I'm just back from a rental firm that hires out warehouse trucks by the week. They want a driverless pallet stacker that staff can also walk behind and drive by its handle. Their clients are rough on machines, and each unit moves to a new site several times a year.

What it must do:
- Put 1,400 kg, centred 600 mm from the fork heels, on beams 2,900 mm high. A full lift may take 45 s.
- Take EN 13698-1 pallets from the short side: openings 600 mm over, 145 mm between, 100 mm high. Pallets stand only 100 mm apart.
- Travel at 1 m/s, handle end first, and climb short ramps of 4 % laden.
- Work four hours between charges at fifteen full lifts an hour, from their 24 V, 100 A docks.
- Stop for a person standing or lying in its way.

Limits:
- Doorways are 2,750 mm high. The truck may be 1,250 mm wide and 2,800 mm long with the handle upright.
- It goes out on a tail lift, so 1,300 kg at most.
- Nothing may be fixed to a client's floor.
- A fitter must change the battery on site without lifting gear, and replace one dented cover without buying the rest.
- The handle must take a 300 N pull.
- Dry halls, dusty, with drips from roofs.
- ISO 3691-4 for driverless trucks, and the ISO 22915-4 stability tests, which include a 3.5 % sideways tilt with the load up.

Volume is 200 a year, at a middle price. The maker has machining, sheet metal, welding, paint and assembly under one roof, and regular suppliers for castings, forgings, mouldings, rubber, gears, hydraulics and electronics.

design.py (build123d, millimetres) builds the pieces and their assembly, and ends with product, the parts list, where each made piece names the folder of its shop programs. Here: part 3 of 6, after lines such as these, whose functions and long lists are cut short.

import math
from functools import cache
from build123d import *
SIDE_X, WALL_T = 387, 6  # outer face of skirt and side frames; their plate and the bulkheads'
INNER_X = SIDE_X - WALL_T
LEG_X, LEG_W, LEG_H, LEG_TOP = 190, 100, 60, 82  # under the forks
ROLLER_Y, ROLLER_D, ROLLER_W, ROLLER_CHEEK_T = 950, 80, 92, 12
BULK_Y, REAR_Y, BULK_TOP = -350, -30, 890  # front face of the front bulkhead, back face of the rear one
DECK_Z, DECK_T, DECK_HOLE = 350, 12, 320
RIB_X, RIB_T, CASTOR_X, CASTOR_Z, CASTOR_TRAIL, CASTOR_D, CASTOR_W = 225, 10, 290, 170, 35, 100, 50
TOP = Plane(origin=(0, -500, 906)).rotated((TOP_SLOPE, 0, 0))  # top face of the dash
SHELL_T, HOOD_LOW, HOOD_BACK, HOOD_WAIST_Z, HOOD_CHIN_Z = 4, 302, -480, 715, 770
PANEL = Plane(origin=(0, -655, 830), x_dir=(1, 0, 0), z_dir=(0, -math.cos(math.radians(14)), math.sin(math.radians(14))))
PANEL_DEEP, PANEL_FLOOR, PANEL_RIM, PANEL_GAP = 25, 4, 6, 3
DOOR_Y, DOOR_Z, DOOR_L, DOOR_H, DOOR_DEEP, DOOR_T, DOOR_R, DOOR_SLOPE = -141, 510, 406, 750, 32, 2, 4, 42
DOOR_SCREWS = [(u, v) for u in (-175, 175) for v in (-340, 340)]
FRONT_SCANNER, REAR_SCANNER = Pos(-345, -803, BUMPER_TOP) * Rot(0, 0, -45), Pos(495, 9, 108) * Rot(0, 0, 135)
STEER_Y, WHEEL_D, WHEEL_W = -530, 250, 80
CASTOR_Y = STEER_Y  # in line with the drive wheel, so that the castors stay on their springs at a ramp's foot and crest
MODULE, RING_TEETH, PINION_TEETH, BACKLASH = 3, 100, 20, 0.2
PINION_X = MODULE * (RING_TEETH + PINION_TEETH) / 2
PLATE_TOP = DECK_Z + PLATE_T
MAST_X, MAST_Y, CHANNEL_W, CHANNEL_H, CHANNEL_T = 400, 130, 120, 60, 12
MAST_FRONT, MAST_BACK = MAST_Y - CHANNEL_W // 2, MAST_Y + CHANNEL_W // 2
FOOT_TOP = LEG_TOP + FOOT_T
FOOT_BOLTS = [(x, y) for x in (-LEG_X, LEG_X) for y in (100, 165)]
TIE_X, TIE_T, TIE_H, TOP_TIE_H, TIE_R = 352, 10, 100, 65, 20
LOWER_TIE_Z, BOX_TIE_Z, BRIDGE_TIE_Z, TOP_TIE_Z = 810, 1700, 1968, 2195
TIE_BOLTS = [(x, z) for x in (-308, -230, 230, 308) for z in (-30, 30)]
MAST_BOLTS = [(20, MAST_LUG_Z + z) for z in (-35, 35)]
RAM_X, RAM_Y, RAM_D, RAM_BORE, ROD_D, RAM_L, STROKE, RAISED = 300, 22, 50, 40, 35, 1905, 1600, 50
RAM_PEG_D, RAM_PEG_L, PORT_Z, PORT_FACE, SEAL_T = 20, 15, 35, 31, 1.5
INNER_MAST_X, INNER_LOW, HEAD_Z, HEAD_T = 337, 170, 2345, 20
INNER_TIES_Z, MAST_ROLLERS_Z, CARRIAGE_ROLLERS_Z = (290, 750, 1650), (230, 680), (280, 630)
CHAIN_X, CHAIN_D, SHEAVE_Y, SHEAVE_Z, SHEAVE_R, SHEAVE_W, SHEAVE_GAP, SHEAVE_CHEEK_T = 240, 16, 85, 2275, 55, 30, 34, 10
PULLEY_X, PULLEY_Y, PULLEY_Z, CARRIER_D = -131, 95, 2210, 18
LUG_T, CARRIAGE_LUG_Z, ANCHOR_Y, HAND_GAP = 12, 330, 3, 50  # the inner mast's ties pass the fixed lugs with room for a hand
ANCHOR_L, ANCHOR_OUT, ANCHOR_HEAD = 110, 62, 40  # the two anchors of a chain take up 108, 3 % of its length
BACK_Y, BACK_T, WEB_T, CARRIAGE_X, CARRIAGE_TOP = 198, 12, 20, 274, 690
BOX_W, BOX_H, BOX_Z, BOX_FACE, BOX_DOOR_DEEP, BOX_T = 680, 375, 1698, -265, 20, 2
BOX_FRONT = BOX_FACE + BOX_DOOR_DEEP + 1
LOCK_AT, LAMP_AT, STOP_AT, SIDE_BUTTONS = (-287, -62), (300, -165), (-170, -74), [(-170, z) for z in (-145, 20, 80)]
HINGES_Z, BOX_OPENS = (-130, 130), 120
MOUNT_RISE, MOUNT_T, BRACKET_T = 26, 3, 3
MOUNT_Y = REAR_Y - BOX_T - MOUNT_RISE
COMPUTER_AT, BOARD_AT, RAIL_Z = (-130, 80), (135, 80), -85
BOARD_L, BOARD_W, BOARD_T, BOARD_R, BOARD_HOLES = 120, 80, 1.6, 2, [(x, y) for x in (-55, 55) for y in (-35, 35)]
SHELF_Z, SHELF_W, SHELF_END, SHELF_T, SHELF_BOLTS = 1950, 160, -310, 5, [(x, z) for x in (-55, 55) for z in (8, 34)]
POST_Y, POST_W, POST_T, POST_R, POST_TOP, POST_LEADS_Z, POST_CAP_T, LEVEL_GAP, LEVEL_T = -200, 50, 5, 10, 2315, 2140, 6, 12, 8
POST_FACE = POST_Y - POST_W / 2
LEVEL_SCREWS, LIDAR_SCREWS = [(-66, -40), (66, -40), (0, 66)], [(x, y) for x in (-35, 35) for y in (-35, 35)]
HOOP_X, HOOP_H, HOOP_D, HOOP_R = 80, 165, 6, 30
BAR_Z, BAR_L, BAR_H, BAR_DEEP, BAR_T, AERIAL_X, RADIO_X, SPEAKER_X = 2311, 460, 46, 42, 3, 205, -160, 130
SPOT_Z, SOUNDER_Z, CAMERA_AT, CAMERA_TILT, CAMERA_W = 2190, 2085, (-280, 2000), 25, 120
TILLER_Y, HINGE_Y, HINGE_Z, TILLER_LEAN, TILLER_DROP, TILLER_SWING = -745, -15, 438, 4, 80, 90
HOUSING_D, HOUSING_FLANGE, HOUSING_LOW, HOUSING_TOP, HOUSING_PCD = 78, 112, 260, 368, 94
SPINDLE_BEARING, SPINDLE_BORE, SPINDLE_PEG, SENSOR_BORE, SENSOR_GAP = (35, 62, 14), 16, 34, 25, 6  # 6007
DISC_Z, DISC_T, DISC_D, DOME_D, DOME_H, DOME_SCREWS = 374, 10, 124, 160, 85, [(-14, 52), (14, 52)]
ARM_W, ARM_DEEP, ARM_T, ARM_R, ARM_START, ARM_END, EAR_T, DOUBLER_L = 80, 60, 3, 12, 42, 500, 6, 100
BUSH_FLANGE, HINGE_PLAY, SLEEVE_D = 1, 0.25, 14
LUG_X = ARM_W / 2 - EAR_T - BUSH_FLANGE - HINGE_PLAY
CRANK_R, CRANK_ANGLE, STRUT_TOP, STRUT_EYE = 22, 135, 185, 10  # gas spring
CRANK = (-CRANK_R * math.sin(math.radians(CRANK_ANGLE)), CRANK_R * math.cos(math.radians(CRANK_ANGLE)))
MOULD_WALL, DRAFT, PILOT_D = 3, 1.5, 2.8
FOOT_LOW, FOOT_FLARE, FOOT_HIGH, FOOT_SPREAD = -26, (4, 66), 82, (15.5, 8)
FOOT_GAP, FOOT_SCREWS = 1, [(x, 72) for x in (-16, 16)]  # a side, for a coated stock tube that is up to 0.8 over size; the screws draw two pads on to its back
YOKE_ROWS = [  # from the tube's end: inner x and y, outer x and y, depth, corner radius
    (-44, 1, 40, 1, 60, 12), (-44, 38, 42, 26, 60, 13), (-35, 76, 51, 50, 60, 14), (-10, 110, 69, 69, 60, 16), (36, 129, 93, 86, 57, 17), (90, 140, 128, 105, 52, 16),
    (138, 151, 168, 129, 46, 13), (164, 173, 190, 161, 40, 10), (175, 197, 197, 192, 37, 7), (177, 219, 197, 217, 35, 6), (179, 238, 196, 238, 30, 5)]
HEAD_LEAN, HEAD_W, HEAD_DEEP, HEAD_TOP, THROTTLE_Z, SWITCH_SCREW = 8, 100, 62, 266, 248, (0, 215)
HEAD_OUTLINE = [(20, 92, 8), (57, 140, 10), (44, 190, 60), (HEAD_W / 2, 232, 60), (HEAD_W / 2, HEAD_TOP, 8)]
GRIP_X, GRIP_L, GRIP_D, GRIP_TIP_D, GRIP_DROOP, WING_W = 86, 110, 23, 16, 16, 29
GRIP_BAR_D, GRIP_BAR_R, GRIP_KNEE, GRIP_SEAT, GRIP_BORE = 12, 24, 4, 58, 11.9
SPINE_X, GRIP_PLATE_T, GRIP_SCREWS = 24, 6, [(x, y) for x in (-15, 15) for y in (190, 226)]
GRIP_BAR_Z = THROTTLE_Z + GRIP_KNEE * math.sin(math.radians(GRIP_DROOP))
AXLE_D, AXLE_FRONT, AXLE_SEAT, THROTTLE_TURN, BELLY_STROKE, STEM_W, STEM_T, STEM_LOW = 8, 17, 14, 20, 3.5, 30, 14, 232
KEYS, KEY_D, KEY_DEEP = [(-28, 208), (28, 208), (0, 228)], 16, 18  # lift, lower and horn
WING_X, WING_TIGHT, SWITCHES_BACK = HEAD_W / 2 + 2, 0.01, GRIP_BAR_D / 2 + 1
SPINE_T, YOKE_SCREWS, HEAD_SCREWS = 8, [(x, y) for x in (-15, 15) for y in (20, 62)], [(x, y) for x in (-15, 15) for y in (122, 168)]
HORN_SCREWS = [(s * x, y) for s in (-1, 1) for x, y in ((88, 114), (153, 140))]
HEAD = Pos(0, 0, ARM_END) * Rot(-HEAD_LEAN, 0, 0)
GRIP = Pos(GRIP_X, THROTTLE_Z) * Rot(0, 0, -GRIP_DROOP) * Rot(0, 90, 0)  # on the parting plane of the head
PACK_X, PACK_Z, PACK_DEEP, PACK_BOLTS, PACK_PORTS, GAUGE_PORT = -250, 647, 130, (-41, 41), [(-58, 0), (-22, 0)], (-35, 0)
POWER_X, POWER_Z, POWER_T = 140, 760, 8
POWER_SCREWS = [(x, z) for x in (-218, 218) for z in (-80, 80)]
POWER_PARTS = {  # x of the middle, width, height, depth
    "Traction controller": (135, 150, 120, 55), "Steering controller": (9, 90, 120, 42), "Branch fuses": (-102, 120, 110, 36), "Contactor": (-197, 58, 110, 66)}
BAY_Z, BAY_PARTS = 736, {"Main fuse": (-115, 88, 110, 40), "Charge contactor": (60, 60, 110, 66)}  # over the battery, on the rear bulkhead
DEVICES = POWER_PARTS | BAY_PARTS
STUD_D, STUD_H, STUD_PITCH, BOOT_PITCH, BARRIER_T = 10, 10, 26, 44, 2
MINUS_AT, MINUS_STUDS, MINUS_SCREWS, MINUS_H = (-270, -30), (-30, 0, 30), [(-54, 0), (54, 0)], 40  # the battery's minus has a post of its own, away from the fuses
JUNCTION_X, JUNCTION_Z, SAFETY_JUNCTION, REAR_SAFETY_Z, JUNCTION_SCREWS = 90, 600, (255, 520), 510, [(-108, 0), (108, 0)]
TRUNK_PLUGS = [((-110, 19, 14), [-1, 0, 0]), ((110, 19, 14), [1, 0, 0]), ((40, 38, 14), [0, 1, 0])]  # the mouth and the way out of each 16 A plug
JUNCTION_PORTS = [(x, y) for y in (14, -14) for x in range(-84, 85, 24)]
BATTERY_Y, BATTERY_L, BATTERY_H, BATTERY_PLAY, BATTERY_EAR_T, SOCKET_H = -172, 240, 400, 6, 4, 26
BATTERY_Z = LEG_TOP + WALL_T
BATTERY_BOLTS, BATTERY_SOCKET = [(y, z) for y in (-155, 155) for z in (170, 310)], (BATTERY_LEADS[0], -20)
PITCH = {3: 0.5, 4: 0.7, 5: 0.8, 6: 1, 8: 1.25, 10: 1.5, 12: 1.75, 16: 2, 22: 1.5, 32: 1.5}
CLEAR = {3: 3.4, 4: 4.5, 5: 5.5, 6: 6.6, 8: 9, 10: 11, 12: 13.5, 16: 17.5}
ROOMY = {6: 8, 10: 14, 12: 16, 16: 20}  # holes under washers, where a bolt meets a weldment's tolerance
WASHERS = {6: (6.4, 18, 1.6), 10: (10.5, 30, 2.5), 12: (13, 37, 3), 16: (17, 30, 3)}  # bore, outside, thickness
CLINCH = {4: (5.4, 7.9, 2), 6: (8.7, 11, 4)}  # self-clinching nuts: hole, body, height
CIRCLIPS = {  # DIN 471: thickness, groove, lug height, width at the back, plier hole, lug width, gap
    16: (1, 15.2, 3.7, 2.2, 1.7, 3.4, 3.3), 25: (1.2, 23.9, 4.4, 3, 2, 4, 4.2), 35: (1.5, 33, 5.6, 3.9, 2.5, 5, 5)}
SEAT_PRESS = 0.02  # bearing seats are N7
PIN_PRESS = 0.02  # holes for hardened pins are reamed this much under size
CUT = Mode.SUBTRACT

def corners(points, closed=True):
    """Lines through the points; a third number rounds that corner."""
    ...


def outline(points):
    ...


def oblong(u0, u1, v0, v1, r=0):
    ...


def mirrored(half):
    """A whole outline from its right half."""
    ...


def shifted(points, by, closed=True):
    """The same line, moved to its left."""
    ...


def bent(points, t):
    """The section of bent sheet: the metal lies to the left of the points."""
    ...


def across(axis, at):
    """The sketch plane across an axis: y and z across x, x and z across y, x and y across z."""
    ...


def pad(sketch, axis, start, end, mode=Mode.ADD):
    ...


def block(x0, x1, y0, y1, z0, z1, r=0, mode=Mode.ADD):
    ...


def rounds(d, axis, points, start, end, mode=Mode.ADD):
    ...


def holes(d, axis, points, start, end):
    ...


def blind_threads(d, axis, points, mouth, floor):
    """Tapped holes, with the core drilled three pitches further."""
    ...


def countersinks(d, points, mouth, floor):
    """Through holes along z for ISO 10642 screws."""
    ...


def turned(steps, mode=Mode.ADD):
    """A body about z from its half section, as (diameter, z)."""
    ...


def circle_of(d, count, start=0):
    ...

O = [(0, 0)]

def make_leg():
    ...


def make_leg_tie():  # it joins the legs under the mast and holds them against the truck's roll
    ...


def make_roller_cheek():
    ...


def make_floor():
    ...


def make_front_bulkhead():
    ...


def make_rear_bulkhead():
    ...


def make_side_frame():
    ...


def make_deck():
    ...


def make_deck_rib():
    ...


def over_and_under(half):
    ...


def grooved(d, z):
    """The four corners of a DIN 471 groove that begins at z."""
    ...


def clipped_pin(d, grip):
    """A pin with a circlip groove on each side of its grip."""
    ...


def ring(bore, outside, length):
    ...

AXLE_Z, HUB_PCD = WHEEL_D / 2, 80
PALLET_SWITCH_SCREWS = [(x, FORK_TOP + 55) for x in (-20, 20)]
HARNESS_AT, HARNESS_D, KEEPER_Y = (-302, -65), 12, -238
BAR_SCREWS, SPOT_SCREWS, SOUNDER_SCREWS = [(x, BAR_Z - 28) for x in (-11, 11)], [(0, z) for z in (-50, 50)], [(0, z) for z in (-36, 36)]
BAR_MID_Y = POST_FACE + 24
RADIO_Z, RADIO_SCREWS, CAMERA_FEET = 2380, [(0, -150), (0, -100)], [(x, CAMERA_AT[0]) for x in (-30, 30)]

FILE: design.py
def make_shelf():
    with BuildPart() as shelf:
        pad(bent([(SHELF_END, SHELF_Z - SHELF_T), (REAR_Y, SHELF_Z - SHELF_T, 8), (REAR_Y, BRIDGE_TIE_Z + TIE_H / 2)], SHELF_T), "x", -SHELF_W / 2, SHELF_W / 2)
        holes(CLEAR[8], "y", [(x, BRIDGE_TIE_Z + z) for x, z in SHELF_BOLTS], REAR_Y - SHELF_T, REAR_Y)
        holes(24, "z", [(0, POST_Y)], SHELF_Z - SHELF_T, SHELF_Z)
        holes(5, "z", CAMERA_FEET, SHELF_Z - SHELF_T, SHELF_Z)
    return shelf.part


def make_post():
    w = POST_W / 2
    with BuildPart() as post:
        block(-w, w, -w, w, SHELF_Z, POST_TOP, POST_R)
        block(POST_T - w, w - POST_T, POST_T - w, w - POST_T, SHELF_Z, POST_TOP, POST_R - POST_T, CUT)
        holes(5, "y", BAR_SCREWS + [(0, SPOT_Z + z) for _, z in SPOT_SCREWS] + [(0, SOUNDER_Z + z) for _, z in SOUNDER_SCREWS], -w, 0)
        holes(24, "x", [(0, POST_LEADS_Z)], -w, w)
    return post.part


def make_post_cap():
    with BuildPart() as cap:
        block(-HOOP_X - 12, HOOP_X + 12, -54, 80, 0, POST_CAP_T, 12)
        holes(6, "z", LEVEL_SCREWS, 0, POST_CAP_T)
        holes(HOOP_D + 0.3, "z", [(-HOOP_X, 0), (HOOP_X, 0)], 0, POST_CAP_T)
        holes(18, "z", O, 0, POST_CAP_T)
    return cap.part


def make_lidar_hoop():
    with BuildPart() as hoop:
        way = Plane.XZ * Wire(corners([(-HOOP_X, 0), (-HOOP_X, HOOP_H, HOOP_R), (HOOP_X, HOOP_H, HOOP_R), (HOOP_X, 0)], closed=False))
        sweep(Pos(-HOOP_X, 0) * Face(Wire.make_circle(HOOP_D / 2)), way)
    return hoop.part


def make_levelling_plate():
    with BuildPart() as plate:
        pad(outline(mirrored([(75, -53, 8), (75, -25, 8), (55, 55, 8), (14, 78, 8)])), "z", 0, LEVEL_T)
        holes(CLEAR[6], "z", LEVEL_SCREWS, 0, LEVEL_T)
        holes(CLEAR[5], "z", LIDAR_SCREWS, 0, LEVEL_T)
        holes(20, "z", O, 0, LEVEL_T)
    return plate.part


def make_levelling_spacer():  # shims under the three spacers level the lidar
    return ring(6.4, 14, LEVEL_GAP)


def make_lidar_base():
    with BuildPart() as base:
        loft([Pos(0, 0, z) * oblong(-w, w, -w, w, r) for z, w, r in ((0, 53, 16), (30, 53, 16), (62, 41, 34))], ruled=True)
        holes(5, "z", LIDAR_SCREWS, 0, 10)
    return base.part


def make_lidar_head():
    with BuildPart() as head:
        turned([(0, 0), (70, 0), (70, 60), (74, 60), (74, 70, 4), (0, 70)])
    return head.part


def make_cross_bar():
    face, x = POST_FACE - BAR_T, BAR_L / 2
    with BuildPart() as bar:
        pad(bent([(face + BAR_DEEP, BAR_Z), (face, BAR_Z, BAR_T), (face, BAR_Z - BAR_H)], BAR_T), "x", -x, x)
        block(-POST_W / 2 - 2, POST_W / 2 + 2, face, 0, BAR_Z - 10, BAR_Z, mode=CUT)
        for side in (-1, 1):
            pad(outline([(side * x, BAR_Z - 18), (side * x, BAR_Z - BAR_H), (side * (x - 34), BAR_Z - BAR_H)]), "y", face, POST_FACE, CUT)
        holes(CLEAR[5], "y", BAR_SCREWS, face, POST_FACE)
        for d, xs in ((CLEAR[8], (-AERIAL_X, AERIAL_X)), (CLEAR[5], (RADIO_X - 14, RADIO_X + 14, SPEAKER_X - 22, SPEAKER_X + 22))):
            holes(d, "z", [(u, BAR_MID_Y) for u in xs], BAR_Z - BAR_T, BAR_Z)
    return bar.part


def make_aerial():
    with BuildPart() as aerial:
        turned([(0, -10), (8, -10), (8, 0), (16, 0), (16, 8), (10, 12), (9, 38, 3), (0, 38)])
    return aerial.part


def make_radio_bracket():
    y = BAR_MID_Y + 24
    with BuildPart() as bracket:
        pad(bent([(BAR_MID_Y - 12, BAR_Z), (y, BAR_Z, 3), (y, RADIO_Z - BRACKET_T, 3), (RADIO_SCREWS[1][1] + 14, RADIO_Z - BRACKET_T)], BRACKET_T), "x", -25, 25)
        holes(CLEAR[5], "z", [(x, BAR_MID_Y) for x in (-14, 14)], BAR_Z, BAR_Z + BRACKET_T)
        holes(CLEAR[5], "z", RADIO_SCREWS, RADIO_Z - BRACKET_T, RADIO_Z)
    return bracket.part


def make_radio():
    with BuildPart() as radio:
        block(-52, 52, -170, -40, 0, 85, 5)
        block(-54, 54, -172, -38, 46, 49, 6)  # the lid's rim
        holes(5, "z", RADIO_SCREWS, 0, 10)
    return radio.part


def make_speaker():
    with BuildPart() as speaker:
        block(-30, 30, -12, 12, -55, 0, 3)
        pad(oblong(-42, 42, -104, -50, 20), "y", -18, 45)
        pad(oblong(-36, 36, -98, -56, 15), "y", -18, -12, CUT)
        holes(5, "z", [(-22, 0), (22, 0)], -10, 0)
    return speaker.part


def make_spot_lamp():
    with BuildPart() as lamp:
        block(-14, 14, -58, 58, 0, 4, 4)
        turned([(0, 0), (50, 0), (50, 20), (82, 40), (82, 82, 3), (72, 82), (72, 78), (0, 84)])
        holes(CLEAR[5], "z", SPOT_SCREWS, 0, 4)
    return lamp.part


def make_sounder():
    with BuildPart() as sounder:
        block(-14, 14, -44, 44, 0, 4, 4)
        block(-38, 38, -27, 27, 0, 62, 10)
        holes(36, "z", O, 58, 62)
        holes(CLEAR[5], "z", SOUNDER_SCREWS, 0, 4)
    return sounder.part


def make_camera_bracket():
    x, (y, z) = CAMERA_W / 2 + BRACKET_T, CAMERA_AT
    with BuildPart() as bracket:
        pad(bent([(-x, z + 16), (-x, SHELF_Z, 3), (x, SHELF_Z, 3), (x, z + 16)], BRACKET_T), "y", y - 22, y + 22)
        holes(CLEAR[5], "x", [CAMERA_AT], -x, x)
        holes(CLEAR[5], "z", CAMERA_FEET, SHELF_Z, SHELF_Z + BRACKET_T)
    return bracket.part


def make_camera():
    with BuildPart() as camera:
        pad(oblong(-CAMERA_W / 2, CAMERA_W / 2, -19, 19, 9), "y", -36, 16)
        pad(oblong(-52, 52, -11, 11, 10), "y", -36, -34.5, CUT)
        holes(12, "y", [(x, 0) for x in (-36, 0, 36)], -36, -32)
        for x in (-1, 1):
            holes(5, "x", O, x * CAMERA_W / 2, x * (CAMERA_W / 2 - 10))
    return camera.part


# ---------------------------------------------------------------- tiller
STOP_PIN_D, STRUT_PIN_D, STOP_GAP, STOP_BLOCK_T = 10, 8, 15, 5  # the gap is in degrees, from the middle of the block to a pin that it meets
TILT_SWITCH_R = 24
SWING_STOPS = [circle_of(HOUSING_PCD, 1, -90 + side * (TILLER_SWING + STOP_GAP))[0] for side in (-1, 1)]
SENSOR_SCREWS, SENSOR_COLLAR_D, SENSOR_SET_SCREW = [(-35, 0), (35, 0)], 44, (0, -25)


def make_tiller_housing():
    low, top, (_, d, wide) = HOUSING_LOW, HOUSING_TOP, SPINDLE_BEARING
    seat = d - SEAT_PRESS
    with BuildPart() as housing:
        turned([(d + 1, low), (HOUSING_D - 2, low), (HOUSING_D, low + 1), (HOUSING_D, DECK_Z), (HOUSING_FLANGE, DECK_Z), (HOUSING_FLANGE, top), (d + 1, top), (seat, top - 0.5),
                (seat, top - wide), (d - 6, top - wide), (d - 6, low + wide), (seat, low + wide), (seat, low + 0.5)])
        countersinks(6, circle_of(HOUSING_PCD, 4, 45), top, DECK_Z)
        holes(STOP_PIN_D - PIN_PRESS, "z", SWING_STOPS, DECK_Z, top)
        blind_threads(3, "z", SENSOR_SCREWS, low, low + 10)
    return housing.part


def make_spindle():  # 80 kg on the lowered grips give 150 MPa in it, and 6.4 kN on bearings that bear 10
    d, stem, peg = SPINDLE_BEARING[0] - 0.01, SENSOR_BORE - 0.01, SPINDLE_PEG - 0.3
    low, step, top = HOUSING_LOW - 37, HOUSING_LOW - SENSOR_GAP + 0.5, DISC_Z + DISC_T - 1
    with BuildPart() as spindle:
        turned([(SPINDLE_BORE, low), (stem - 2, low), (stem, low + 1), (stem, step), (d - 1.6, step), (d, step + 0.8), *grooved(d, HOUSING_LOW - 1.7), (d, HOUSING_TOP),
                (42, HOUSING_TOP), (42, DISC_Z), (peg, DISC_Z), (peg, top - 0.5), (peg - 1, top), (SPINDLE_BORE, top)])
    return spindle.part


def make_swing_sensor():
    with BuildPart() as sensor:
        turned([(30, -20), (HOUSING_D, -20), (HOUSING_D, 0), (30, 0), (30, -2), (38.2, -2), (38.2, -18), (30, -18)])
        rounds(7, "z", SENSOR_SCREWS, 0, SENSOR_GAP)
        holes(CLEAR[3], "z", SENSOR_SCREWS, -20, SENSOR_GAP)
    return sensor.part


def make_swing_sensor_rotor():
    with BuildPart() as rotor:
        turned([(SENSOR_BORE, -29.5), (SENSOR_COLLAR_D, -29.5), (SENSOR_COLLAR_D, -20.5), (29.8, -20.5), (29.8, -17.9), (38, -17.9), (38, -2.1), (SENSOR_BORE, -2.1)])
        holes(4, "y", [SENSOR_SET_SCREW], 0, SENSOR_COLLAR_D / 2)
    return rotor.part


def make_turret_disc():
    with BuildPart() as disc:
        rounds(DISC_D, "z", O, 0, DISC_T)
        holes(SPINDLE_PEG, "z", O, 0, DISC_T)
        holes(4, "z", DOME_SCREWS, 0, DISC_T)
    return disc.part


def make_stop_block():
    with BuildPart() as stop:
        block(-10, 10, -HOUSING_PCD / 2 - 6, 9 - HOUSING_PCD / 2, 0, STOP_BLOCK_T, 1)
        holes(STOP_PIN_D + 0.2, "z", [circle_of(HOUSING_PCD, 1, -90 + side * STOP_GAP)[0] for side in (-1, 1)], 0, STOP_BLOCK_T)
    return stop.part


def crank_at(angle, r=CRANK_R):
    """A place about the hinge, so many degrees forward of the upright."""
    return -r * math.sin(math.radians(angle)), r * math.cos(math.radians(angle))


def make_turret_lug():
    low = DISC_Z + DISC_T - HINGE_Z
    with BuildPart() as lug:
        rounds(64, "z", O, 0, LUG_T)
        pad(outline([(17, low), (57, low), (27, 17), (0, -30), (17, -36, 8)]), "z", 0, LUG_T)
        holes(18, "z", O, 0, LUG_T)
        holes(STRUT_PIN_D - PIN_PRESS, "z", [crank_at(CRANK_ANGLE - TILLER_LEAN)], 0, LUG_T)
        holes(8, "z", [(TILT_SWITCH_R, 0)], 0, LUG_T)
    return lug.part


def make_tiller_ear():
    play = 0.3
    short = math.degrees(play / CRANK_R)
    with BuildPart() as ear:
        rounds(76, "z", O, 0, EAR_T)
        pad(outline([(-32, 20), (32, 20), (18, ARM_START), (-18, ARM_START)]), "z", 0, EAR_T)
        holes(16, "z", O, 0, EAR_T)
        holes(12, "z", [crank_at(TILLER_LEAN - 90 - drop, TILT_SWITCH_R) for drop in (0, TILLER_DROP)], 0, EAR_T)  # the tilt switches find no metal in the two brake zones
        with BuildSketch():  # the slot's ends stop the tiller
            SlotArc(Edge.make_three_point_arc(*(crank_at(CRANK_ANGLE - drop) for drop in (short, TILLER_DROP / 2, TILLER_DROP - short))), STRUT_PIN_D + 2 * play)
        extrude(amount=EAR_T, mode=CUT)
    return ear.part


def make_tiller_tube():
    x, y = ARM_W / 2, ARM_DEEP / 2
    with BuildPart() as tube:
        block(-x, x, -y, y, ARM_START, ARM_END + 10, ARM_R)
        block(ARM_T - x, x - ARM_T, ARM_T - y, y - ARM_T, ARM_START, ARM_END + 10, ARM_R - ARM_T, CUT)
        split(bisect_by=Plane(HEAD), keep=Keep.BOTTOM)
        holes(SLEEVE_D, "x", [(0, STRUT_TOP)], -x, x)
        holes(3, "y", FOOT_SCREWS, 0, y)
    return tube.part


def make_tube_doubler():  # it makes the tube's side wall 6 at the ear, for a person who hangs on the grips
    y = ARM_DEEP / 2 - ARM_R
    with BuildPart() as doubler:
        pad(oblong(-y, y, ARM_START, ARM_START + DOUBLER_L), "z", 0, ARM_T)
    return doubler.part


def make_tiller_spine():
    tang = ARM_W / 2 - ARM_T - 0.1
    with BuildPart() as spine:
        pad(outline(mirrored([(tang, -45, 5), (tang, -1), (33, -1), (33, 70, 20), (SPINE_X, 84, 20), (SPINE_X, 238, 8)])), "z", -SPINE_T / 2, SPINE_T / 2)
        holes(CLEAR[4], "z", YOKE_SCREWS + HEAD_SCREWS, -SPINE_T / 2, SPINE_T / 2)
        holes(6, "z", GRIP_SCREWS, -SPINE_T / 2, SPINE_T / 2)
    return spine.part

def make_grip_plate():  # screwed to the back of the spine once the tiller's foot is on
    top = GRIP_BAR_Z - math.sqrt(GRIP_BAR_D**2 - SPINE_T**2) / 2
    with BuildPart() as plate:
        pad(outline(mirrored([(SPINE_X, 180, 6), (SPINE_X, 214, 12), (42, top - 12), (42, top)])), "z", 0, GRIP_PLATE_T)
        holes(CLEAR[6], "z", GRIP_SCREWS, 0, GRIP_PLATE_T)
    return plate.part


GRIP_BAR_LINE = mirrored([(*tuple((GRIP * Pos(0, 0, z)).position)[:2], r) for z, r in ((-GRIP_KNEE, GRIP_BAR_R), (GRIP_SEAT, 0))])
GRIP_BAR_WAY = corners(GRIP_BAR_LINE[2:] + GRIP_BAR_LINE[:2], closed=False)


def make_grip_bar():  # welded along its plate, it carries both grips
    with BuildPart() as bar:
        sweep(Plane(GRIP_BAR_WAY[0] @ 0, z_dir=GRIP_BAR_WAY[0] % 0) * Face(Wire.make_circle(GRIP_BAR_D / 2)), Wire(GRIP_BAR_WAY))
    return bar.part


def make_tilt_switch():
    with BuildPart() as switch:
        rounds(8, "z", O, -26, BUSH_FLANGE / 2)  # its face stays 0.5 to 1 from the ear
        pad(hexagon(13), "z", -LUG_T - 4, -LUG_T)
    return switch.part


def make_hinge_bush():
    with BuildPart() as bush:
        turned([(16, BUSH_FLANGE - 12), (18, BUSH_FLANGE - 12), (18, 0), (24, 0), (24, BUSH_FLANGE), (16, BUSH_FLANGE)])
    return bush.part


def make_hinge_pin():
    return clipped_pin(15.97, ARM_W + 0.2)


def make_crank_spacer():
    return ring(8.2, 12, LUG_X - LUG_T - STRUT_EYE / 2 - 0.2)


def make_strut_spacer():  # welded into the tube's wall and ground flush; its chamfer guides the gas spring's eye in from below
    d, bore, length = SLEEVE_D - 0.1, STRUT_PIN_D - PIN_PRESS, (ARM_W - STRUT_EYE) / 2 - 0.5
    with BuildPart() as spacer:
        turned([(bore, -length), (d - 4, -length), (d, 2 - length), (d, 0), (bore, 0)])
    return spacer.part


STRUT_L = math.hypot(CRANK[0], STRUT_TOP - CRANK[1])


def make_strut_rod():
    with BuildPart() as rod:
        rounds(16, "x", O, -STRUT_EYE / 2, STRUT_EYE / 2)
        turned([(0, 5), (9.8, 5), (9.8, 100), (17.9, 100), (17.9, 108), (0, 108)])
        holes(8.1, "x", O, -STRUT_EYE, STRUT_EYE)
    return rod.part


def make_strut_tube():
    with BuildPart() as tube:
        rounds(16, "x", [(0, STRUT_L)], -STRUT_EYE / 2, STRUT_EYE / 2)
        turned([(9.9, 72), (22, 72, 2), (22, 184, 3), (9.8, 184), (9.8, STRUT_L - 5), (0, STRUT_L - 5), (0, 148), (18, 148), (18, 97), (9.9, 97)])
        holes(8.1, "x", [(0, STRUT_L)], -STRUT_EYE, STRUT_EYE)
    return tube.part


# A moulded piece is its body, less the room that the core forms and the pins that stand in the cavity; it lies on its parting plane, z = 0.
def lean(height, degrees=DRAFT):
    return height * math.tan(math.radians(degrees))


def drafted(points, low, high, degrees=DRAFT, mode=Mode.ADD):
    """A prism that has this outline on z = 0 and narrows upward."""
    loft([Pos(0, 0, z) * outline(shifted(points, lean(z, degrees))) for z in (low, high)], ruled=True, mode=mode)


def posts(points, low, section):
    post = Solid.revolve(Plane.XZ * outline(section), 360, Axis.Z)
    return [Pos(x, y, low) * post for x, y in points]


def bosses(points, low, d, pilot=0, high=40):
    """Screw bosses, whose ends lie at low; they are taken out of a room."""
    return posts(points, low, [(pilot / 2, 0), (d / 2, 0), (d / 2 + lean(high, 1), high), (max(pilot / 2 - lean(high, 0.55), 0), high)])


def screw_wells(points, low, d, high=40):
    """A screw's clearance hole in a floor of one wall, and the well for its head."""
    return posts(points, low, [(0, 0), (d / 2 + 0.25, 0), (d / 2 + 0.25, MOULD_WALL), (d + 0.2, MOULD_WALL), (d + 0.2 + lean(high, 1), high), (0, high)])


def moulding(body, room, pins=None):
    with BuildPart() as piece:
        add(body)
        for steel in filter(None, (room, pins)):
            add(steel, mode=CUT)
    return piece.part


def foot_shape():
    def level(z, wall):
        share = min(max((FOOT_FLARE[1] - FOOT_LOW - z) / (FOOT_FLARE[1] - FOOT_FLARE[0]), 0), 1)
        flare, grow = share**3 * (10 - 15 * share + 6 * share**2), FOOT_GAP + wall + lean(high - z)
        x, y = (size / 2 + grow + spread * flare for size, spread in zip((ARM_W, ARM_DEEP), FOOT_SPREAD))
        return Pos(0, 0, z) * oblong(-x, x, -y, y, ARM_R + wall)

    high = FOOT_HIGH - FOOT_LOW
    with BuildPart() as body:
        loft([level(high - k * high / 14, MOULD_WALL) for k in range(15)])
    with BuildPart() as room:
        loft([level(high + 1 - k * (high + 4) / 14, 0) for k in range(15)])
        drafted([(-44, -50), (44, -50), (44, -20), (-44, -20)], -3, 12, 3)  # notch in front
        drafted([(-LUG_X - 4, 20), (LUG_X + 4, 20), (LUG_X + 4, 50), (-LUG_X - 4, 50)], -3, 38, 3)  # for the lugs
        for x, z in FOOT_SCREWS:  # pads
            seat, low = ARM_DEEP / 2 + 0.1, z - FOOT_LOW - 6
            pad(outline([(seat, high + 2), (seat + lean(high + 2 - low, 0.6), low), (seat + 6, low), (seat + 6, high + 2)]), "x", x - 4, x + 4, CUT)
    return body.part, room.part


def make_tiller_foot():
    with BuildPart() as foot:
        add(moulding(*foot_shape()))
        holes(CLEAR[3], "y", [(x, z - FOOT_LOW) for x, z in FOOT_SCREWS], 0, ARM_DEEP)
    return foot.part


def dome_shape():
    crown = lambda wall, low: turned([(0, low), (DOME_D - 2 * (wall + lean(low)), low), (DOME_D - 2 * (wall + lean(DOME_H - wall)), DOME_H - wall, 38 - wall), (0, DOME_H - wall)])
    with BuildPart() as body:
        crown(0, 0)
    with BuildPart() as room:
        crown(MOULD_WALL, -3)
        add(bosses(DOME_SCREWS, 0, 13.2, high=DOME_H), mode=CUT)
    with BuildPart() as pins:
        drafted(mirrored([(90, -90), (90, -20), (63.5, -20), (63.5, 36)]), 0, DOME_H + 5, -1)  # the tiller's way
        add(screw_wells(DOME_SCREWS, 0, 4, DOME_H + 5))
    return body.part, room.part, pins.part


def make_turret_dome():
    return moulding(*dome_shape())


def shell_bosses(front, points, low):
    return bosses(points, low, 7, PILOT_D) if front else bosses(points, low, 12)


@cache
def horns(wall):
    """Half the yoke's depth, or the room one wall inside it, which is open toward the tube."""
    def section(row, ahead=0, tilt=0):
        x0, y0, x1, y1, deep, r = row
        run, low, high, r = Vector(x1 - x0, y1 - y0), -2 - wall / 3, deep / 2 - wall, r - wall
        side, top = (lambda s, z: Vector(s * (run.length / 2 - wall - lean(z, 2)), z)), (lambda s, back: side(s, high) - Vector(s * back, 0))
        edges = [Edge.make_line(side(-1, low), side(1, low)), Edge.make_line(side(1, low), side(1, high - r)), Edge.make_bezier(side(1, high - r), side(1, high - 0.45 * r), top(1, 0.45 * r), top(1, r)),
                 Edge.make_line(top(1, r), top(-1, r)), Edge.make_bezier(top(-1, r), top(-1, 0.45 * r), side(-1, high - 0.45 * r), side(-1, high - r)), Edge.make_line(side(-1, high - r), side(-1, low))]
        return Plane(((x0 + x1) / 2, (y0 + y1) / 2), run, run.cross(Vector(0, 0, 1))).offset(-ahead) * (Rot(tilt, 0, 0) * Face(Wire(edges)))

    with BuildPart() as half:
        loft([section(YOKE_ROWS[0], -wall / 2, -1), *map(section, YOKE_ROWS[1:-1]), section(YOKE_ROWS[-1], -wall, 20)])
        if not wall:
            split(bisect_by=Plane.XY)
        split(bisect_by=Plane.YZ)
        mirror(about=Plane.YZ)
    return half.part


@cache
def yoke_room():
    with BuildPart() as room:
        add(horns(MOULD_WALL))
        drafted(shifted(mirrored(HEAD_OUTLINE), -0.3), -4, HEAD_DEEP / 2 + 3)
        with Locations(*(side * GRIP * Pos(0, 0, GRIP_L - 15) for side in (Location(), Rot(0, 180, 0)))):
            Cylinder(GRIP_TIP_D / 2 + 0.1, 18)
    return room.part


def yoke_shape(front):
    with BuildPart() as room:
        add(yoke_room())
        add(shell_bosses(front, YOKE_SCREWS, SPINE_T / 2) + shell_bosses(front, HORN_SCREWS, 0), mode=CUT)
    return horns(0), room.part, None if front else Part(screw_wells(YOKE_SCREWS, SPINE_T / 2, 3.5) + screw_wells(HORN_SCREWS, 0, 3.5))


def make_yoke_front():
    return moulding(*yoke_shape(True))


def make_yoke_back():
    return moulding(*yoke_shape(False))


def head_box(wall):
    low = -wall
    with BuildPart() as box:
        extrude(Pos(0, 0, low) * outline(shifted(mirrored(HEAD_OUTLINE), wall + lean(low))), amount=HEAD_DEEP / 2, dir=(0, 0, 1), taper=DRAFT)
        fillet(box.edges().group_by(Axis.Z)[-1], 6 - wall)
    return box.part


def head_shape(front):
    notch = lambda x, high: outline(mirrored([(x + lean(3, 3), -3), (x - lean(high, 3), high)]))
    with BuildPart() as room:
        add(head_box(MOULD_WALL))
        pad(notch(SPINE_X + 0.5, SPINE_T / 2 + 0.2), "y", 88, 112)
        pad(Pos(GRIP_BAR_Z, 0) * notch(GRIP_BAR_D / 2 + 0.4, (AXLE_FRONT + AXLE_D / 2 if front else GRIP_BAR_D / 2) + 0.4), "x", -HEAD_W / 2 - 2, HEAD_W / 2 + 2)
        if front:
            rounds(CLEAR[5], "z", [SWITCH_SCREW], 0, HEAD_DEEP / 2)
            pad(notch(STEM_W / 2 + 2, AXLE_FRONT + STEM_T / 2 + 0.4), "y", HEAD_TOP - 8, HEAD_TOP + 2)  # the belly button's stem
            pad(notch(5, 14), "y", 88, 112)  # lead
        else:
            rounds(KEY_D + 0.2, "z", KEYS, 0, HEAD_DEEP / 2)
        add(shell_bosses(front, HEAD_SCREWS, SPINE_T / 2), mode=CUT)
    return head_box(0), room.part, None if front else Part(screw_wells(HEAD_SCREWS, SPINE_T / 2, 3.5))


def make_head_front():
    return moulding(*head_shape(True))


def make_head_back():
    return moulding(*head_shape(False))


def belly_stem(play, stroke, mode):
    """The belly button's stem, whose foot holds it in, or the room that it slides in."""
    low, high = AXLE_FRONT - STEM_T / 2 - play, AXLE_FRONT + STEM_T / 2 + play
    for x, end in ((STEM_W / 2 + play, HEAD_TOP + 4), (STEM_W / 2 + 3 + play, STEM_LOW + 4)):
        block(-x, x, STEM_LOW - stroke, end, low, high, mode=mode)


def make_tiller_switches():  # it lies in front of the spine, and carries nothing of the hands' load
    face = HEAD_DEEP / 2 - MOULD_WALL
    with BuildPart() as switches:
        block(-37, 37, 196, HEAD_TOP - 7, SWITCHES_BACK, face, 4)
        belly_stem(0.1, BELLY_STROKE, CUT)
        holes(AXLE_D + 0.1, "x", [(GRIP_BAR_Z, AXLE_FRONT)], -37, 37)
        holes(5, "z", [SWITCH_SCREW], face - 12, face)
    return switches.part


def make_throttle_axle():
    with BuildPart() as axle:
        rounds(AXLE_D, "x", O, -WING_X - AXLE_SEAT, WING_X + AXLE_SEAT)
        for side in (-1, 1):
            pad(oblong(-AXLE_D, 1 - AXLE_D / 2, -AXLE_D, AXLE_D), "x", side * WING_X, side * (WING_X + AXLE_SEAT), CUT)  # flat
    return axle.part


def make_throttle_wing():
    """It rocks about the axle, round the grip bar, which meets the ends of its slot."""
    play = 0.5
    turn = THROTTLE_TURN - math.degrees(play / AXLE_FRONT)
    with BuildPart() as wing:
        pad(Pos(AXLE_FRONT, 0) * outline(over_and_under([(-44, -24, 20), (6, -35, 28), (36, -18, 16)])), "x", 0, WING_W)
        fillet(wing.edges().group_by(Axis.X)[-1], 9)
        pad(Face(Wire.make_circle((AXLE_D - WING_TIGHT) / 2)) & oblong(1 - AXLE_D / 2, AXLE_D, -AXLE_D, AXLE_D), "x", 0, AXLE_SEAT, CUT)
        with BuildSketch(Plane.YZ):
            SlotArc(Edge.make_three_point_arc(*(circle_of(2 * AXLE_FRONT, 1, a)[0] for a in (-turn, 0, turn))), GRIP_BAR_D + 2 * play)
        extrude(amount=WING_W, mode=CUT)
    return wing.part


def make_belly_pad():
    foot = HEAD_TOP + 4
    with BuildPart() as belly:
        pad(Pos(foot, 0) * outline([(0, 41, 3), (0, -33, 3), (38, -36, 20), (38, 42, 24)]), "x", -HEAD_W / 2, HEAD_W / 2)
        pad(Pos(0, foot) * outline(mirrored([(HEAD_W / 2, -5), (HEAD_W / 2, 38, 22)])), "z", -50, 50, Mode.INTERSECT)
        belly_stem(0, 0, Mode.ADD)
        pad(Pos(GRIP_BAR_Z, AXLE_FRONT) * oblong(-AXLE_D / 2 - 1, AXLE_D / 2 + 1 + BELLY_STROKE, -AXLE_D / 2 - 0.5, AXLE_D / 2 + 0.5), "x", -STEM_W, STEM_W, CUT)
    return belly.part


def make_tiller_key():
    with BuildPart() as key:
        turned([(0, -KEY_DEEP), (KEY_D - 2, -KEY_DEEP), (KEY_D - 2, -10), (KEY_D, -10), (KEY_D, 0), (20, 0), (20, 2, 0.8), (15, 2), (15, 4.5, 1.5), (0, 5)])
    return key.part


def make_grip():
    with BuildPart() as grip:
        turned([(GRIP_BORE, 0), (GRIP_D - 2, 0), (GRIP_D, 1), (GRIP_D, 50), (GRIP_TIP_D, GRIP_L - 22), (GRIP_TIP_D, GRIP_L - 2), (GRIP_TIP_D - 4, GRIP_L), (0, GRIP_L), (0, GRIP_SEAT + 0.3 * GRIP_BORE), (GRIP_BORE, GRIP_SEAT)])
    return grip.part


# ---------------------------------------------------------------- power
def make_battery():
    """It slides in from the left on the floor; only its end plate touches a side frame."""
    face, (x, y) = -SIDE_X - BATTERY_EAR_T, BATTERY_SOCKET
    (left, low), (right, high) = BATTERY_BOLTS[0], BATTERY_BOLTS[-1]
    with BuildPart() as battery:
        pad(oblong(-BATTERY_L / 2, BATTERY_L / 2, 0, BATTERY_H, 16), "x", -SIDE_X, INNER_X - BATTERY_PLAY)
        chamfer(battery.edges().group_by(Axis.X)[-1], 4)
        pad(oblong(left - 12, right + 12, low - 20, high + 20, 10), "x", face, -SIDE_X)
        holes(ROOMY[6], "x", BATTERY_BOLTS, face, -SIDE_X)
        pad(bent([(face, 60), (face - 22, 60, 6), (face - 22, -60, 6), (face, -60)], 4), "z", low, low + 25)  # handle
        block(x - 50, x + 30, y - 30, y + 30, BATTERY_H, BATTERY_H + SOCKET_H, 4)  # keyed plug, with two poles and the signal contacts
    return battery.part


def make_valve_block():
    with BuildPart() as valves:
        block(-65, 65, -PACK_DEEP, 0, -19, 19, 2)
        rounds(34, "x", [(-95, 0)], -118, -65)  # lowering solenoid
        rounds(20, "x", [(-100, 0)], 65, 95)  # relief valve
        holes(10, "y", [(x, 0) for x in PACK_BOLTS], -18, 0)
        holes(16, "x", PACK_PORTS, 53, 65)
        holes(16, "y", [GAUGE_PORT], -PACK_DEEP, 12 - PACK_DEEP)
    return valves.part


def make_pressure_sensor():
    with BuildPart() as sensor:
        turned([(0, -12), (16, -12), (16, 0), (22, 0), (22, 42, 2), (12, 42), (12, 52), (0, 52)])
        pad(hexagon(24), "z", 0, 10)
    return sensor.part


def make_oil_tank():
    with BuildPart() as tank:
        block(-120, 120, -136, -1, -257, -50, 14)
        fillet(tank.edges().group_by(Axis.Z)[0], 10)
        rounds(124, "z", [(0, -68)], -50, -19)
        rounds(30, "z", [(-96, -30)], -50, -30)  # filler cap
    return tank.part


def make_pump_motor():
    with BuildPart() as motor:
        turned([(0, 0), (112, 0), (112, 160), (96, 170), (0, 170)])
        block(-32, 32, -112, -50, 50, 115, 12)  # start contactor
    return motor.part


def make_junction_box():
    with BuildPart() as box:
        block(-116, 116, -12, 12, 0, 5, 6)
        block(-100, 100, -28, 28, 0, 26, 4)
        rounds(14, "z", JUNCTION_PORTS, 26, 32)  # keyed M12 sockets
        for mouth, way in TRUNK_PLUGS:  # keyed plugs for the rail and the bus, which pass no socket's fuse
            extrude(Plane(mouth, z_dir=way) * Face(Wire.make_circle(8)), amount=-11)
        holes(CLEAR[5], "z", JUNCTION_SCREWS, 0, 5)
    return box.part


def make_power_plate():
    with BuildPart() as plate:
        block(-232, 232, -92, 92, 0, POWER_T, 6)
        holes(CLEAR[6], "z", POWER_SCREWS, 0, POWER_T)
        holes(5, "z", [p for name in POWER_PARTS for p in power_feet(name)], 0, POWER_T)
    return plate.part


def power_feet(name):
    x, width, height, _ = DEVICES[name]
    return [(x - width / 2 + 8, -height / 2 + 8), (x + width / 2 - 8, height / 2 - 8)]


def bay_feet():
    return [p for name in BAY_PARTS for p in power_feet(name)] + [(MINUS_AT[0] + x, MINUS_AT[1]) for x, _ in MINUS_SCREWS]


def stud_columns(name):
    count, pitch = max(DEVICES[name][1] // 30, 1), BOOT_PITCH if name == "Main fuse" else STUD_PITCH
    return [pitch * (k - (count - 1) / 2) for k in range(count)]


def studs_of(name):
    return [(u, v * (DEVICES[name][2] / 2 - 25)) for u in stud_columns(name) for v in (-1, 1)]


def make_minus_post():
    with BuildPart() as post:
        block(-63, 63, -16, 16, 0, 5, 6)
        block(-45, 45, -16, 16, 5, MINUS_H - STUD_H, 5)
        rounds(STUD_D, "z", [(x, 0) for x in MINUS_STUDS], MINUS_H - STUD_H, MINUS_H)
        holes(CLEAR[5], "z", MINUS_SCREWS, 0, 5)
    return post.part


def make_terminal_boot():  # it covers stud, nut and lug, and closes on the cable
    with BuildPart() as boot:
        turned([(STUD_D - 0.2, 0), (30, 0), (30, 16, 6), (20, 28), (16, 28), (16, STUD_H), (STUD_D - 0.2, STUD_H)])
    return boot.part


def power_device(name):
    x, width, height, deep = DEVICES[name]
    with BuildPart() as device:
        block(-width / 2, width / 2, -height / 2, height / 2, 0, 5, 4)
        block(2 - width / 2, width / 2 - 2, 16 - height / 2, height / 2 - 16, 5, deep - STUD_H, 5)
        rounds(STUD_D, "z", studs_of(name), deep - STUD_H, deep)  # terminal studs
        for left, right in zip(stud_columns(name), stud_columns(name)[1:]):  # barriers between the poles
            block((left + right - BARRIER_T) / 2, (left + right + BARRIER_T) / 2, 16 - height / 2, height / 2 - 16, deep - STUD_H, deep + 4)
        holes(CLEAR[5], "z", [(u - x, v) for u, v in power_feet(name)], 0, 5)
    return device.part


# ---------------------------------------------------------------- standard parts
def hexagon(across_flats):
    return outline(circle_of(across_flats / math.cos(math.pi / 6), 6))


def screw(standard, d, length):
    key = {3: 2.5, 3.5: 2.5, 4: 3, 5: 4, 6: 5, 8: 6, 10: 8, 12: 10, 16: 14}[d]
    with BuildPart() as part:
        if standard == "ISO4762":
            head = {3: 5.5, 4: 7, 5: 8.5, 6: 10, 8: 13, 10: 16, 12: 18, 16: 24}[d]
            turned([(0, -length), (d, -length), (d, 0), (head, 0), (head, d, 0.1 * d), (0, d)])
            pad(hexagon(key), "z", 0.45 * d, d, CUT)
        elif standard == "ISO7380":
            head, high = {3: 5.7, 4: 7.6, 5: 9.5, 6: 10.5, 8: 14}[d], 0.55 * d
            turned([(0, -length), (d, -length), (d, 0), (head, 0), (head, 0.15 * high), (0.8 * head, 0.75 * high, 0.3 * d), (0.45 * head, high), (0, high)])
            pad(hexagon(0.8 * key), "z", 0.3 * high, high, CUT)
        elif standard == "ISO10642":
            turned([(0, -length), (d, -length), (d, -0.62 * d), (2.24 * d, 0), (0, 0)])
            pad(hexagon(0.8 * key), "z", -0.45 * d, 0, CUT)
        elif standard == "TAPPING":
            turned([(0, -length), (0.2 * d, -length), (d, 0.8 * d - length), (d, 0), (6.6, 0), (6.6, 2.9, 1.4), (0, 2.9)])
            pad(hexagon(key), "z", 1, 2.9, CUT)
        elif standard == "ISO4017":
            rounds(d, "z", O, -length, 0)
            pad(hexagon({8: 13, 10: 16, 12: 18}[d]), "z", 0, 0.64 * d)
        else:
            rounds(d, "z", O, -length, 0)
            pad(hexagon(d / 2), "z", -0.4 * d, 0, CUT)
    return part.part


def nut(d, across_flats, high):
    with BuildPart() as part:
        pad(hexagon(across_flats), "z", 0, high)
        holes(d, "z", O, 0, high)
    return part.part


def clinch_nut(d):
    hole, body, high = CLINCH[d]
    with BuildPart() as part:
        turned([(d, -0.9), (hole, -0.9), (hole, 0), (body, 0), (body, high), (d, high)])
    return part.part


def grommet(hole, wall):
    """A push-in grommet: flange outside, a tapered lip behind the panel."""
    with BuildPart() as part:
        turned([(hole - 5, 2, 0.4), (hole - 5, -wall - 3), (hole - 1, -wall - 3), (hole + 1.4, -wall - 0.5), (hole + 1.4, -wall), (hole, -wall), (hole, 0), (hole + 5, 0), (hole + 5, 2, 0.8)])
    return part.part


def standoff(d, across_flats, high, stud):
    with BuildPart() as part:
        rounds(1.18 * across_flats, "z", O, 0, high)
        chamfer(part.edges().filter_by(GeomType.CIRCLE), 0.08 * across_flats)
        pad(Rot(0, 0, 30) * hexagon(across_flats), "z", 0, high, Mode.INTERSECT)
        holes(d, "z", O, high - 2 * d, high)
        rounds(d - 1.3 * PITCH[d], "z", O, -1.5 * PITCH[d], 0)
        rounds(d, "z", O, -stud, -1.5 * PITCH[d])
        chamfer(part.edges().group_by(Axis.Z)[0], 0.6 * PITCH[d])
    return part.part


def dowel(d, length):
    with BuildPart() as part:
        turned([(0, 0), (d - 1, 0), (d, 1), (d, length - 1), (d - 1, length), (0, length)])
    return part.part


def spring_pin(d, length):
    with BuildPart() as part:
        add(dowel(d, length))
        holes(0.6 * d, "z", O, 0, length)
        block(0, d, -0.3, 0.3, 0, length, mode=CUT)
    return part.part


def circlip(d):
    t, groove, lug, back, hole, wide, gap = CIRCLIPS[d]
    inner, side = groove / 2, gap / 2 + wide / 2
    with BuildPart() as clip:
        with BuildSketch() as flat:
            with Locations((0, 0.2 * back)):
                Circle(inner + 0.8 * back)
            with Locations((-side, -0.6 * inner), (side, -0.6 * inner)):
                Rectangle(wide, inner + lug, align=(Align.CENTER, Align.MAX))
            Circle(inner + lug, mode=Mode.INTERSECT)
            Circle(inner, mode=CUT)
            Rectangle(gap, inner + 2 * lug, align=(Align.CENTER, Align.MAX), mode=CUT)
            fillet(flat.vertices(), 0.15 * back)
            down = math.sqrt((inner + lug - hole) ** 2 - side**2)
            with Locations((-side, -down), (side, -down)):
                Circle(hole / 2, mode=CUT)
        extrude(amount=t)
    return clip.part


def race(bore, outside, width, outer):
    """A ring of a sealed bearing; the row of balls is drawn as a ridge on the inner one."""
    split_d, ridge = bore + 0.32 * (outside - bore), 0.2 * (outside - bore)
    with BuildPart() as part:
        if outer:
            d = split_d + 0.1
            turned([(d, 0), (outside, 0, 0.4), (outside, width, 0.4), (d, width), (d, 0.7 * width), (d + ridge, width / 2), (d, 0.3 * width)])
        else:
            turned([(bore, 0, 0.6), (split_d, 0), (split_d, 0.3 * width), (split_d + ridge, width / 2), (split_d, 0.7 * width), (split_d, width), (bore, width, 0.6)])
    return part.part


# ---------------------------------------------------------------- places
PLACES, STANDARD = {}, {}  # where each piece's copies stand; what each screw is
UP, DOWN, LEFT, RIGHT, FRONT, BACK = [0, 0, 1], [0, 0, -1], [-1, 0, 0], [1, 0, 0], [0, -1, 0], [0, 1, 0]
SIDES, FLIP, HALF_TURN, FACE = (-1, 1), Rot(180, 0, 0), Rot(0, 0, 180), Location(Plane.XZ)
STEER, TURRET = Pos(0, STEER_Y, 0), Pos(0, TILLER_Y, 0)
PLATE, WHEEL = STEER * Pos(0, 0, PLATE_TOP), STEER * Pos(0, 0, AXLE_Z) * Location(Plane.YZ)
SERVO, ENCODER, MESH = PLATE * Pos(PINION_X, 0), PLATE * Pos(-PINION_X, 0), Rot(0, 0, 180 / PINION_TEETH)
HINGE = TURRET * Pos(0, HINGE_Y, HINGE_Z)
ARM = HINGE * Rot(-TILLER_LEAN, 0, 0)
FORE, AFT = ARM * HEAD * FACE, ARM * HEAD * HALF_TURN * FACE  # the two sides of the head's parting plane
STRUT = ARM * Pos(0, *CRANK) * Rot(math.degrees(math.atan2(CRANK[0], STRUT_TOP - CRANK[1])), 0, 0)
BOX, LID, DASH = Pos(0, 0, BOX_Z), Location(TOP) * Pos(0, 0, SHELL_T), Location(PANEL) * Pos(0, 0, PANEL_FLOOR - PANEL_DEEP)
BOX_DOOR, MOUNT = BOX * Pos(0, BOX_FACE, 0) * FACE, BOX * Pos(0, MOUNT_Y, 0) * FACE
POWER, PACK = Pos(POWER_X, BULK_Y - POWER_T, POWER_Z) * FACE, Pos(PACK_X, BULK_Y, PACK_Z)
BAY, THROTTLE = Pos(0, REAR_Y - WALL_T, BAY_Z) * FACE, ARM * HEAD * Pos(0, -AXLE_FRONT, GRIP_BAR_Z)
BATTERY, SWING_SENSOR = Pos(0, BATTERY_Y, BATTERY_Z), TURRET * Pos(0, 0, HOUSING_LOW - SENSOR_GAP)
JUNCTIONS = [Pos(JUNCTION_X, BULK_Y, JUNCTION_Z) * FACE, Pos(JUNCTION_X, REAR_Y, JUNCTION_Z) * HALF_TURN * FACE, Pos(SAFETY_JUNCTION[0], BULK_Y, SAFETY_JUNCTION[1]) * FACE,
             Pos(JUNCTION_X, REAR_Y, REAR_SAFETY_Z) * HALF_TURN * FACE]  # junction boxes, front and rear, and then the safety boxes
LEVEL = Pos(0, POST_Y, POST_TOP + POST_CAP_T + LEVEL_GAP)
SPOT, SOUNDER = (Pos(0, POST_FACE, z) * FACE for z in (SPOT_Z, SOUNDER_Z))
SCANNERS = (FRONT_SCANNER, REAR_SCANNER)
PALLET_SWITCH = Pos(0, BACK_Y + BACK_T, PALLET_SWITCH_SCREWS[0][1]) * HALF_TURN * FACE * HALF_TURN
CASTORS = [Pos(s * CASTOR_X, CASTOR_Y, CASTOR_Z) for s in SIDES]
DOORS = [Location(Plane((s * (SIDE_X + DOOR_DEEP), DOOR_Y, DOOR_Z), (0, -s, 0), (-s, 0, 0))) for s in SIDES]


def on(axis, at, points, way=1, frame=Location()):
    """Places on a plane across an axis, with their z along that axis or against it."""
    turn = FLIP if (way > 0) == (axis == "y") else Location()
    return [frame * Location(across(axis, at)) * Pos(*p) * turn for p in points]


def both(x, points, way=1, frame=Location()):
    """The same places at -x and +x, with their z pointing outward or inward."""
    return [place for s in SIDES for place in on("x", s * x, points, s * way, frame)]


def plates(x, t, at=(0, 0), frame=Location()):
    """A plate of thickness t on each side, with its outer face at x."""
    return on("x", -x, [at], 1, frame) + on("x", x - t, [at], 1, frame)


def moved(places, by):
    return [place * by for place in places]


def up(z):
    return Pos(0, 0, z)


ROLLERS = on("x", -LEG_X, [(ROLLER_Y, ROLLER_D / 2)]) + on("x", LEG_X, [(ROLLER_Y, ROLLER_D / 2)])
ROLLER_ENDS = [place * turn for place in ROLLERS for turn in (FLIP, Location())]
MAST_STUBS = both(INNER_MAST_X, [(MAST_Y, z) for z in MAST_ROLLERS_Z])
CARRIAGE_STUBS = both(CARRIAGE_X, [(MAST_Y, z) for z in CARRIAGE_ROLLERS_Z])
STUBS, PULLEY_STUB = MAST_STUBS + CARRIAGE_STUBS, on("x", PULLEY_X, [(PULLEY_Y, PULLEY_Z)], -1)
SHEAVES = both(CHAIN_X, [(SHEAVE_Y, SHEAVE_Z)])
ANCHOR_SEATS = [Pos(s * CHAIN_X, y, z + LUG_T / 2) for y, z in ((ANCHOR_Y, LOWER_TIE_Z), (SHEAVE_Y + SHEAVE_R, CARRIAGE_LUG_Z)) for s in SIDES]
ANCHORS, AXLES = moved(ANCHOR_SEATS, up(ANCHOR_OUT)), [ROLLERS[0] * Rot(0, 180, 0), ROLLERS[1]]
PORTS = both(RAM_X - PORT_FACE, [(RAM_Y, FOOT_TOP + PORT_Z)], -1) + on("x", 65, PACK_PORTS, 1, PACK) + on("y", -PACK_DEEP, [GAUGE_PORT], -1, PACK)
WASHER_SEATS = {  # the bolts that have washers: size, and the faces that they bear on
    "Mast": (12, both(SIDE_X, MAST_BOLTS)), "Foot": (16, on("z", FOOT_TOP, FOOT_BOLTS)), "Tie": (10, on("y", REAR_Y - WALL_T, TIE_BOLTS, -1, up(LOWER_TIE_Z))),
    "Ram": (10, both(TIE_X, [(RAM_Y, BRIDGE_TIE_Z)])), "Rod": (12, on("z", HEAD_Z + HEAD_T, [(s * RAM_X, RAM_Y) for s in SIDES])),
    "Battery": (6, on("x", -SIDE_X - BATTERY_EAR_T, BATTERY_BOLTS, -1, BATTERY))}
SIDE_PUSHES, STOPS = both(BOX_W / 2, SIDE_BUTTONS, 1, BOX), both(BOX_W / 2, [STOP_AT], 1, BOX)
LAMPS = on("z", BOX_H / 2, [(s * LAMP_AT[0], LAMP_AT[1]) for s in SIDES], 1, BOX)
GLANDS, ROOF_GLANDS = on("z", -BOX_H / 2, [HARNESS_AT], -1, BOX), on("z", BOX_H / 2, [(0, POST_Y)], 1, BOX)
BOX_HINGES = [BOX * Pos(BOX_W / 2 + 6, BOX_FRONT - 0.5, z) for z in HINGES_Z]
DOOR_POSTS = both(SIDE_X, [(DOOR_Y + u, DOOR_Z + v) for u, v in DOOR_SCREWS])
BOARD_POSTS = on("z", 0, BOARD_HOLES, 1, MOUNT * Pos(*BOARD_AT))
handed = lambda s: Rot(0, 90 - 90 * s, 0)  # turns a right-hand plate over for the left


def copies(name, piece, places):
    PLACES[name] = places
    return [place * piece for place in places]


def screws(name, standard, d, length, places):
    STANDARD[name] = standard, d, length
    return copies(name, screw(standard, d, length), places)

def washers(name):
    d, seats = WASHER_SEATS[name.split()[0]]
    return copies(name, ring(*WASHERS[d]), seats)


def bolts(name, standard, length):
    d, seats = WASHER_SEATS[name.split()[0]]
    return screws(name, standard, d, length, moved(seats, up(WASHERS[d][2])))


if __name__ == "__main__":
    assembly = Compound(children=[
        # Chassis
        *copies("Leg", make_leg(), [Pos(s * LEG_X, 0, LEG_TOP) for s in SIDES]),  # Leg
        *copies("Leg tie", make_leg_tie(), [Pos(0, MAST_BACK - LEG_W / 2, LEG_TOP)]),  # Leg tie
        *copies("Roller cheek", make_roller_cheek(), [p * up(z) for p in ROLLERS for z in (-LEG_W / 2 - ROLLER_CHEEK_T, LEG_W / 2)]),  # Roller cheek
        *copies("Floor", make_floor(), [up(LEG_TOP)]),  # Floor
        *copies("Front bulkhead", make_front_bulkhead(), [Pos(0, BULK_Y, 0)]),  # Front bulkhead
        *copies("Rear bulkhead", make_rear_bulkhead(), [Pos()]),  # Rear bulkhead
        *copies("Side frame", make_side_frame(), plates(SIDE_X, WALL_T)),  # Side frame
        *copies("Deck rib", make_deck_rib(), plates(RIB_X + RIB_T, RIB_T)),  # Deck rib
        *copies("Deck", make_deck(), [up(DECK_Z)]),  # Deck
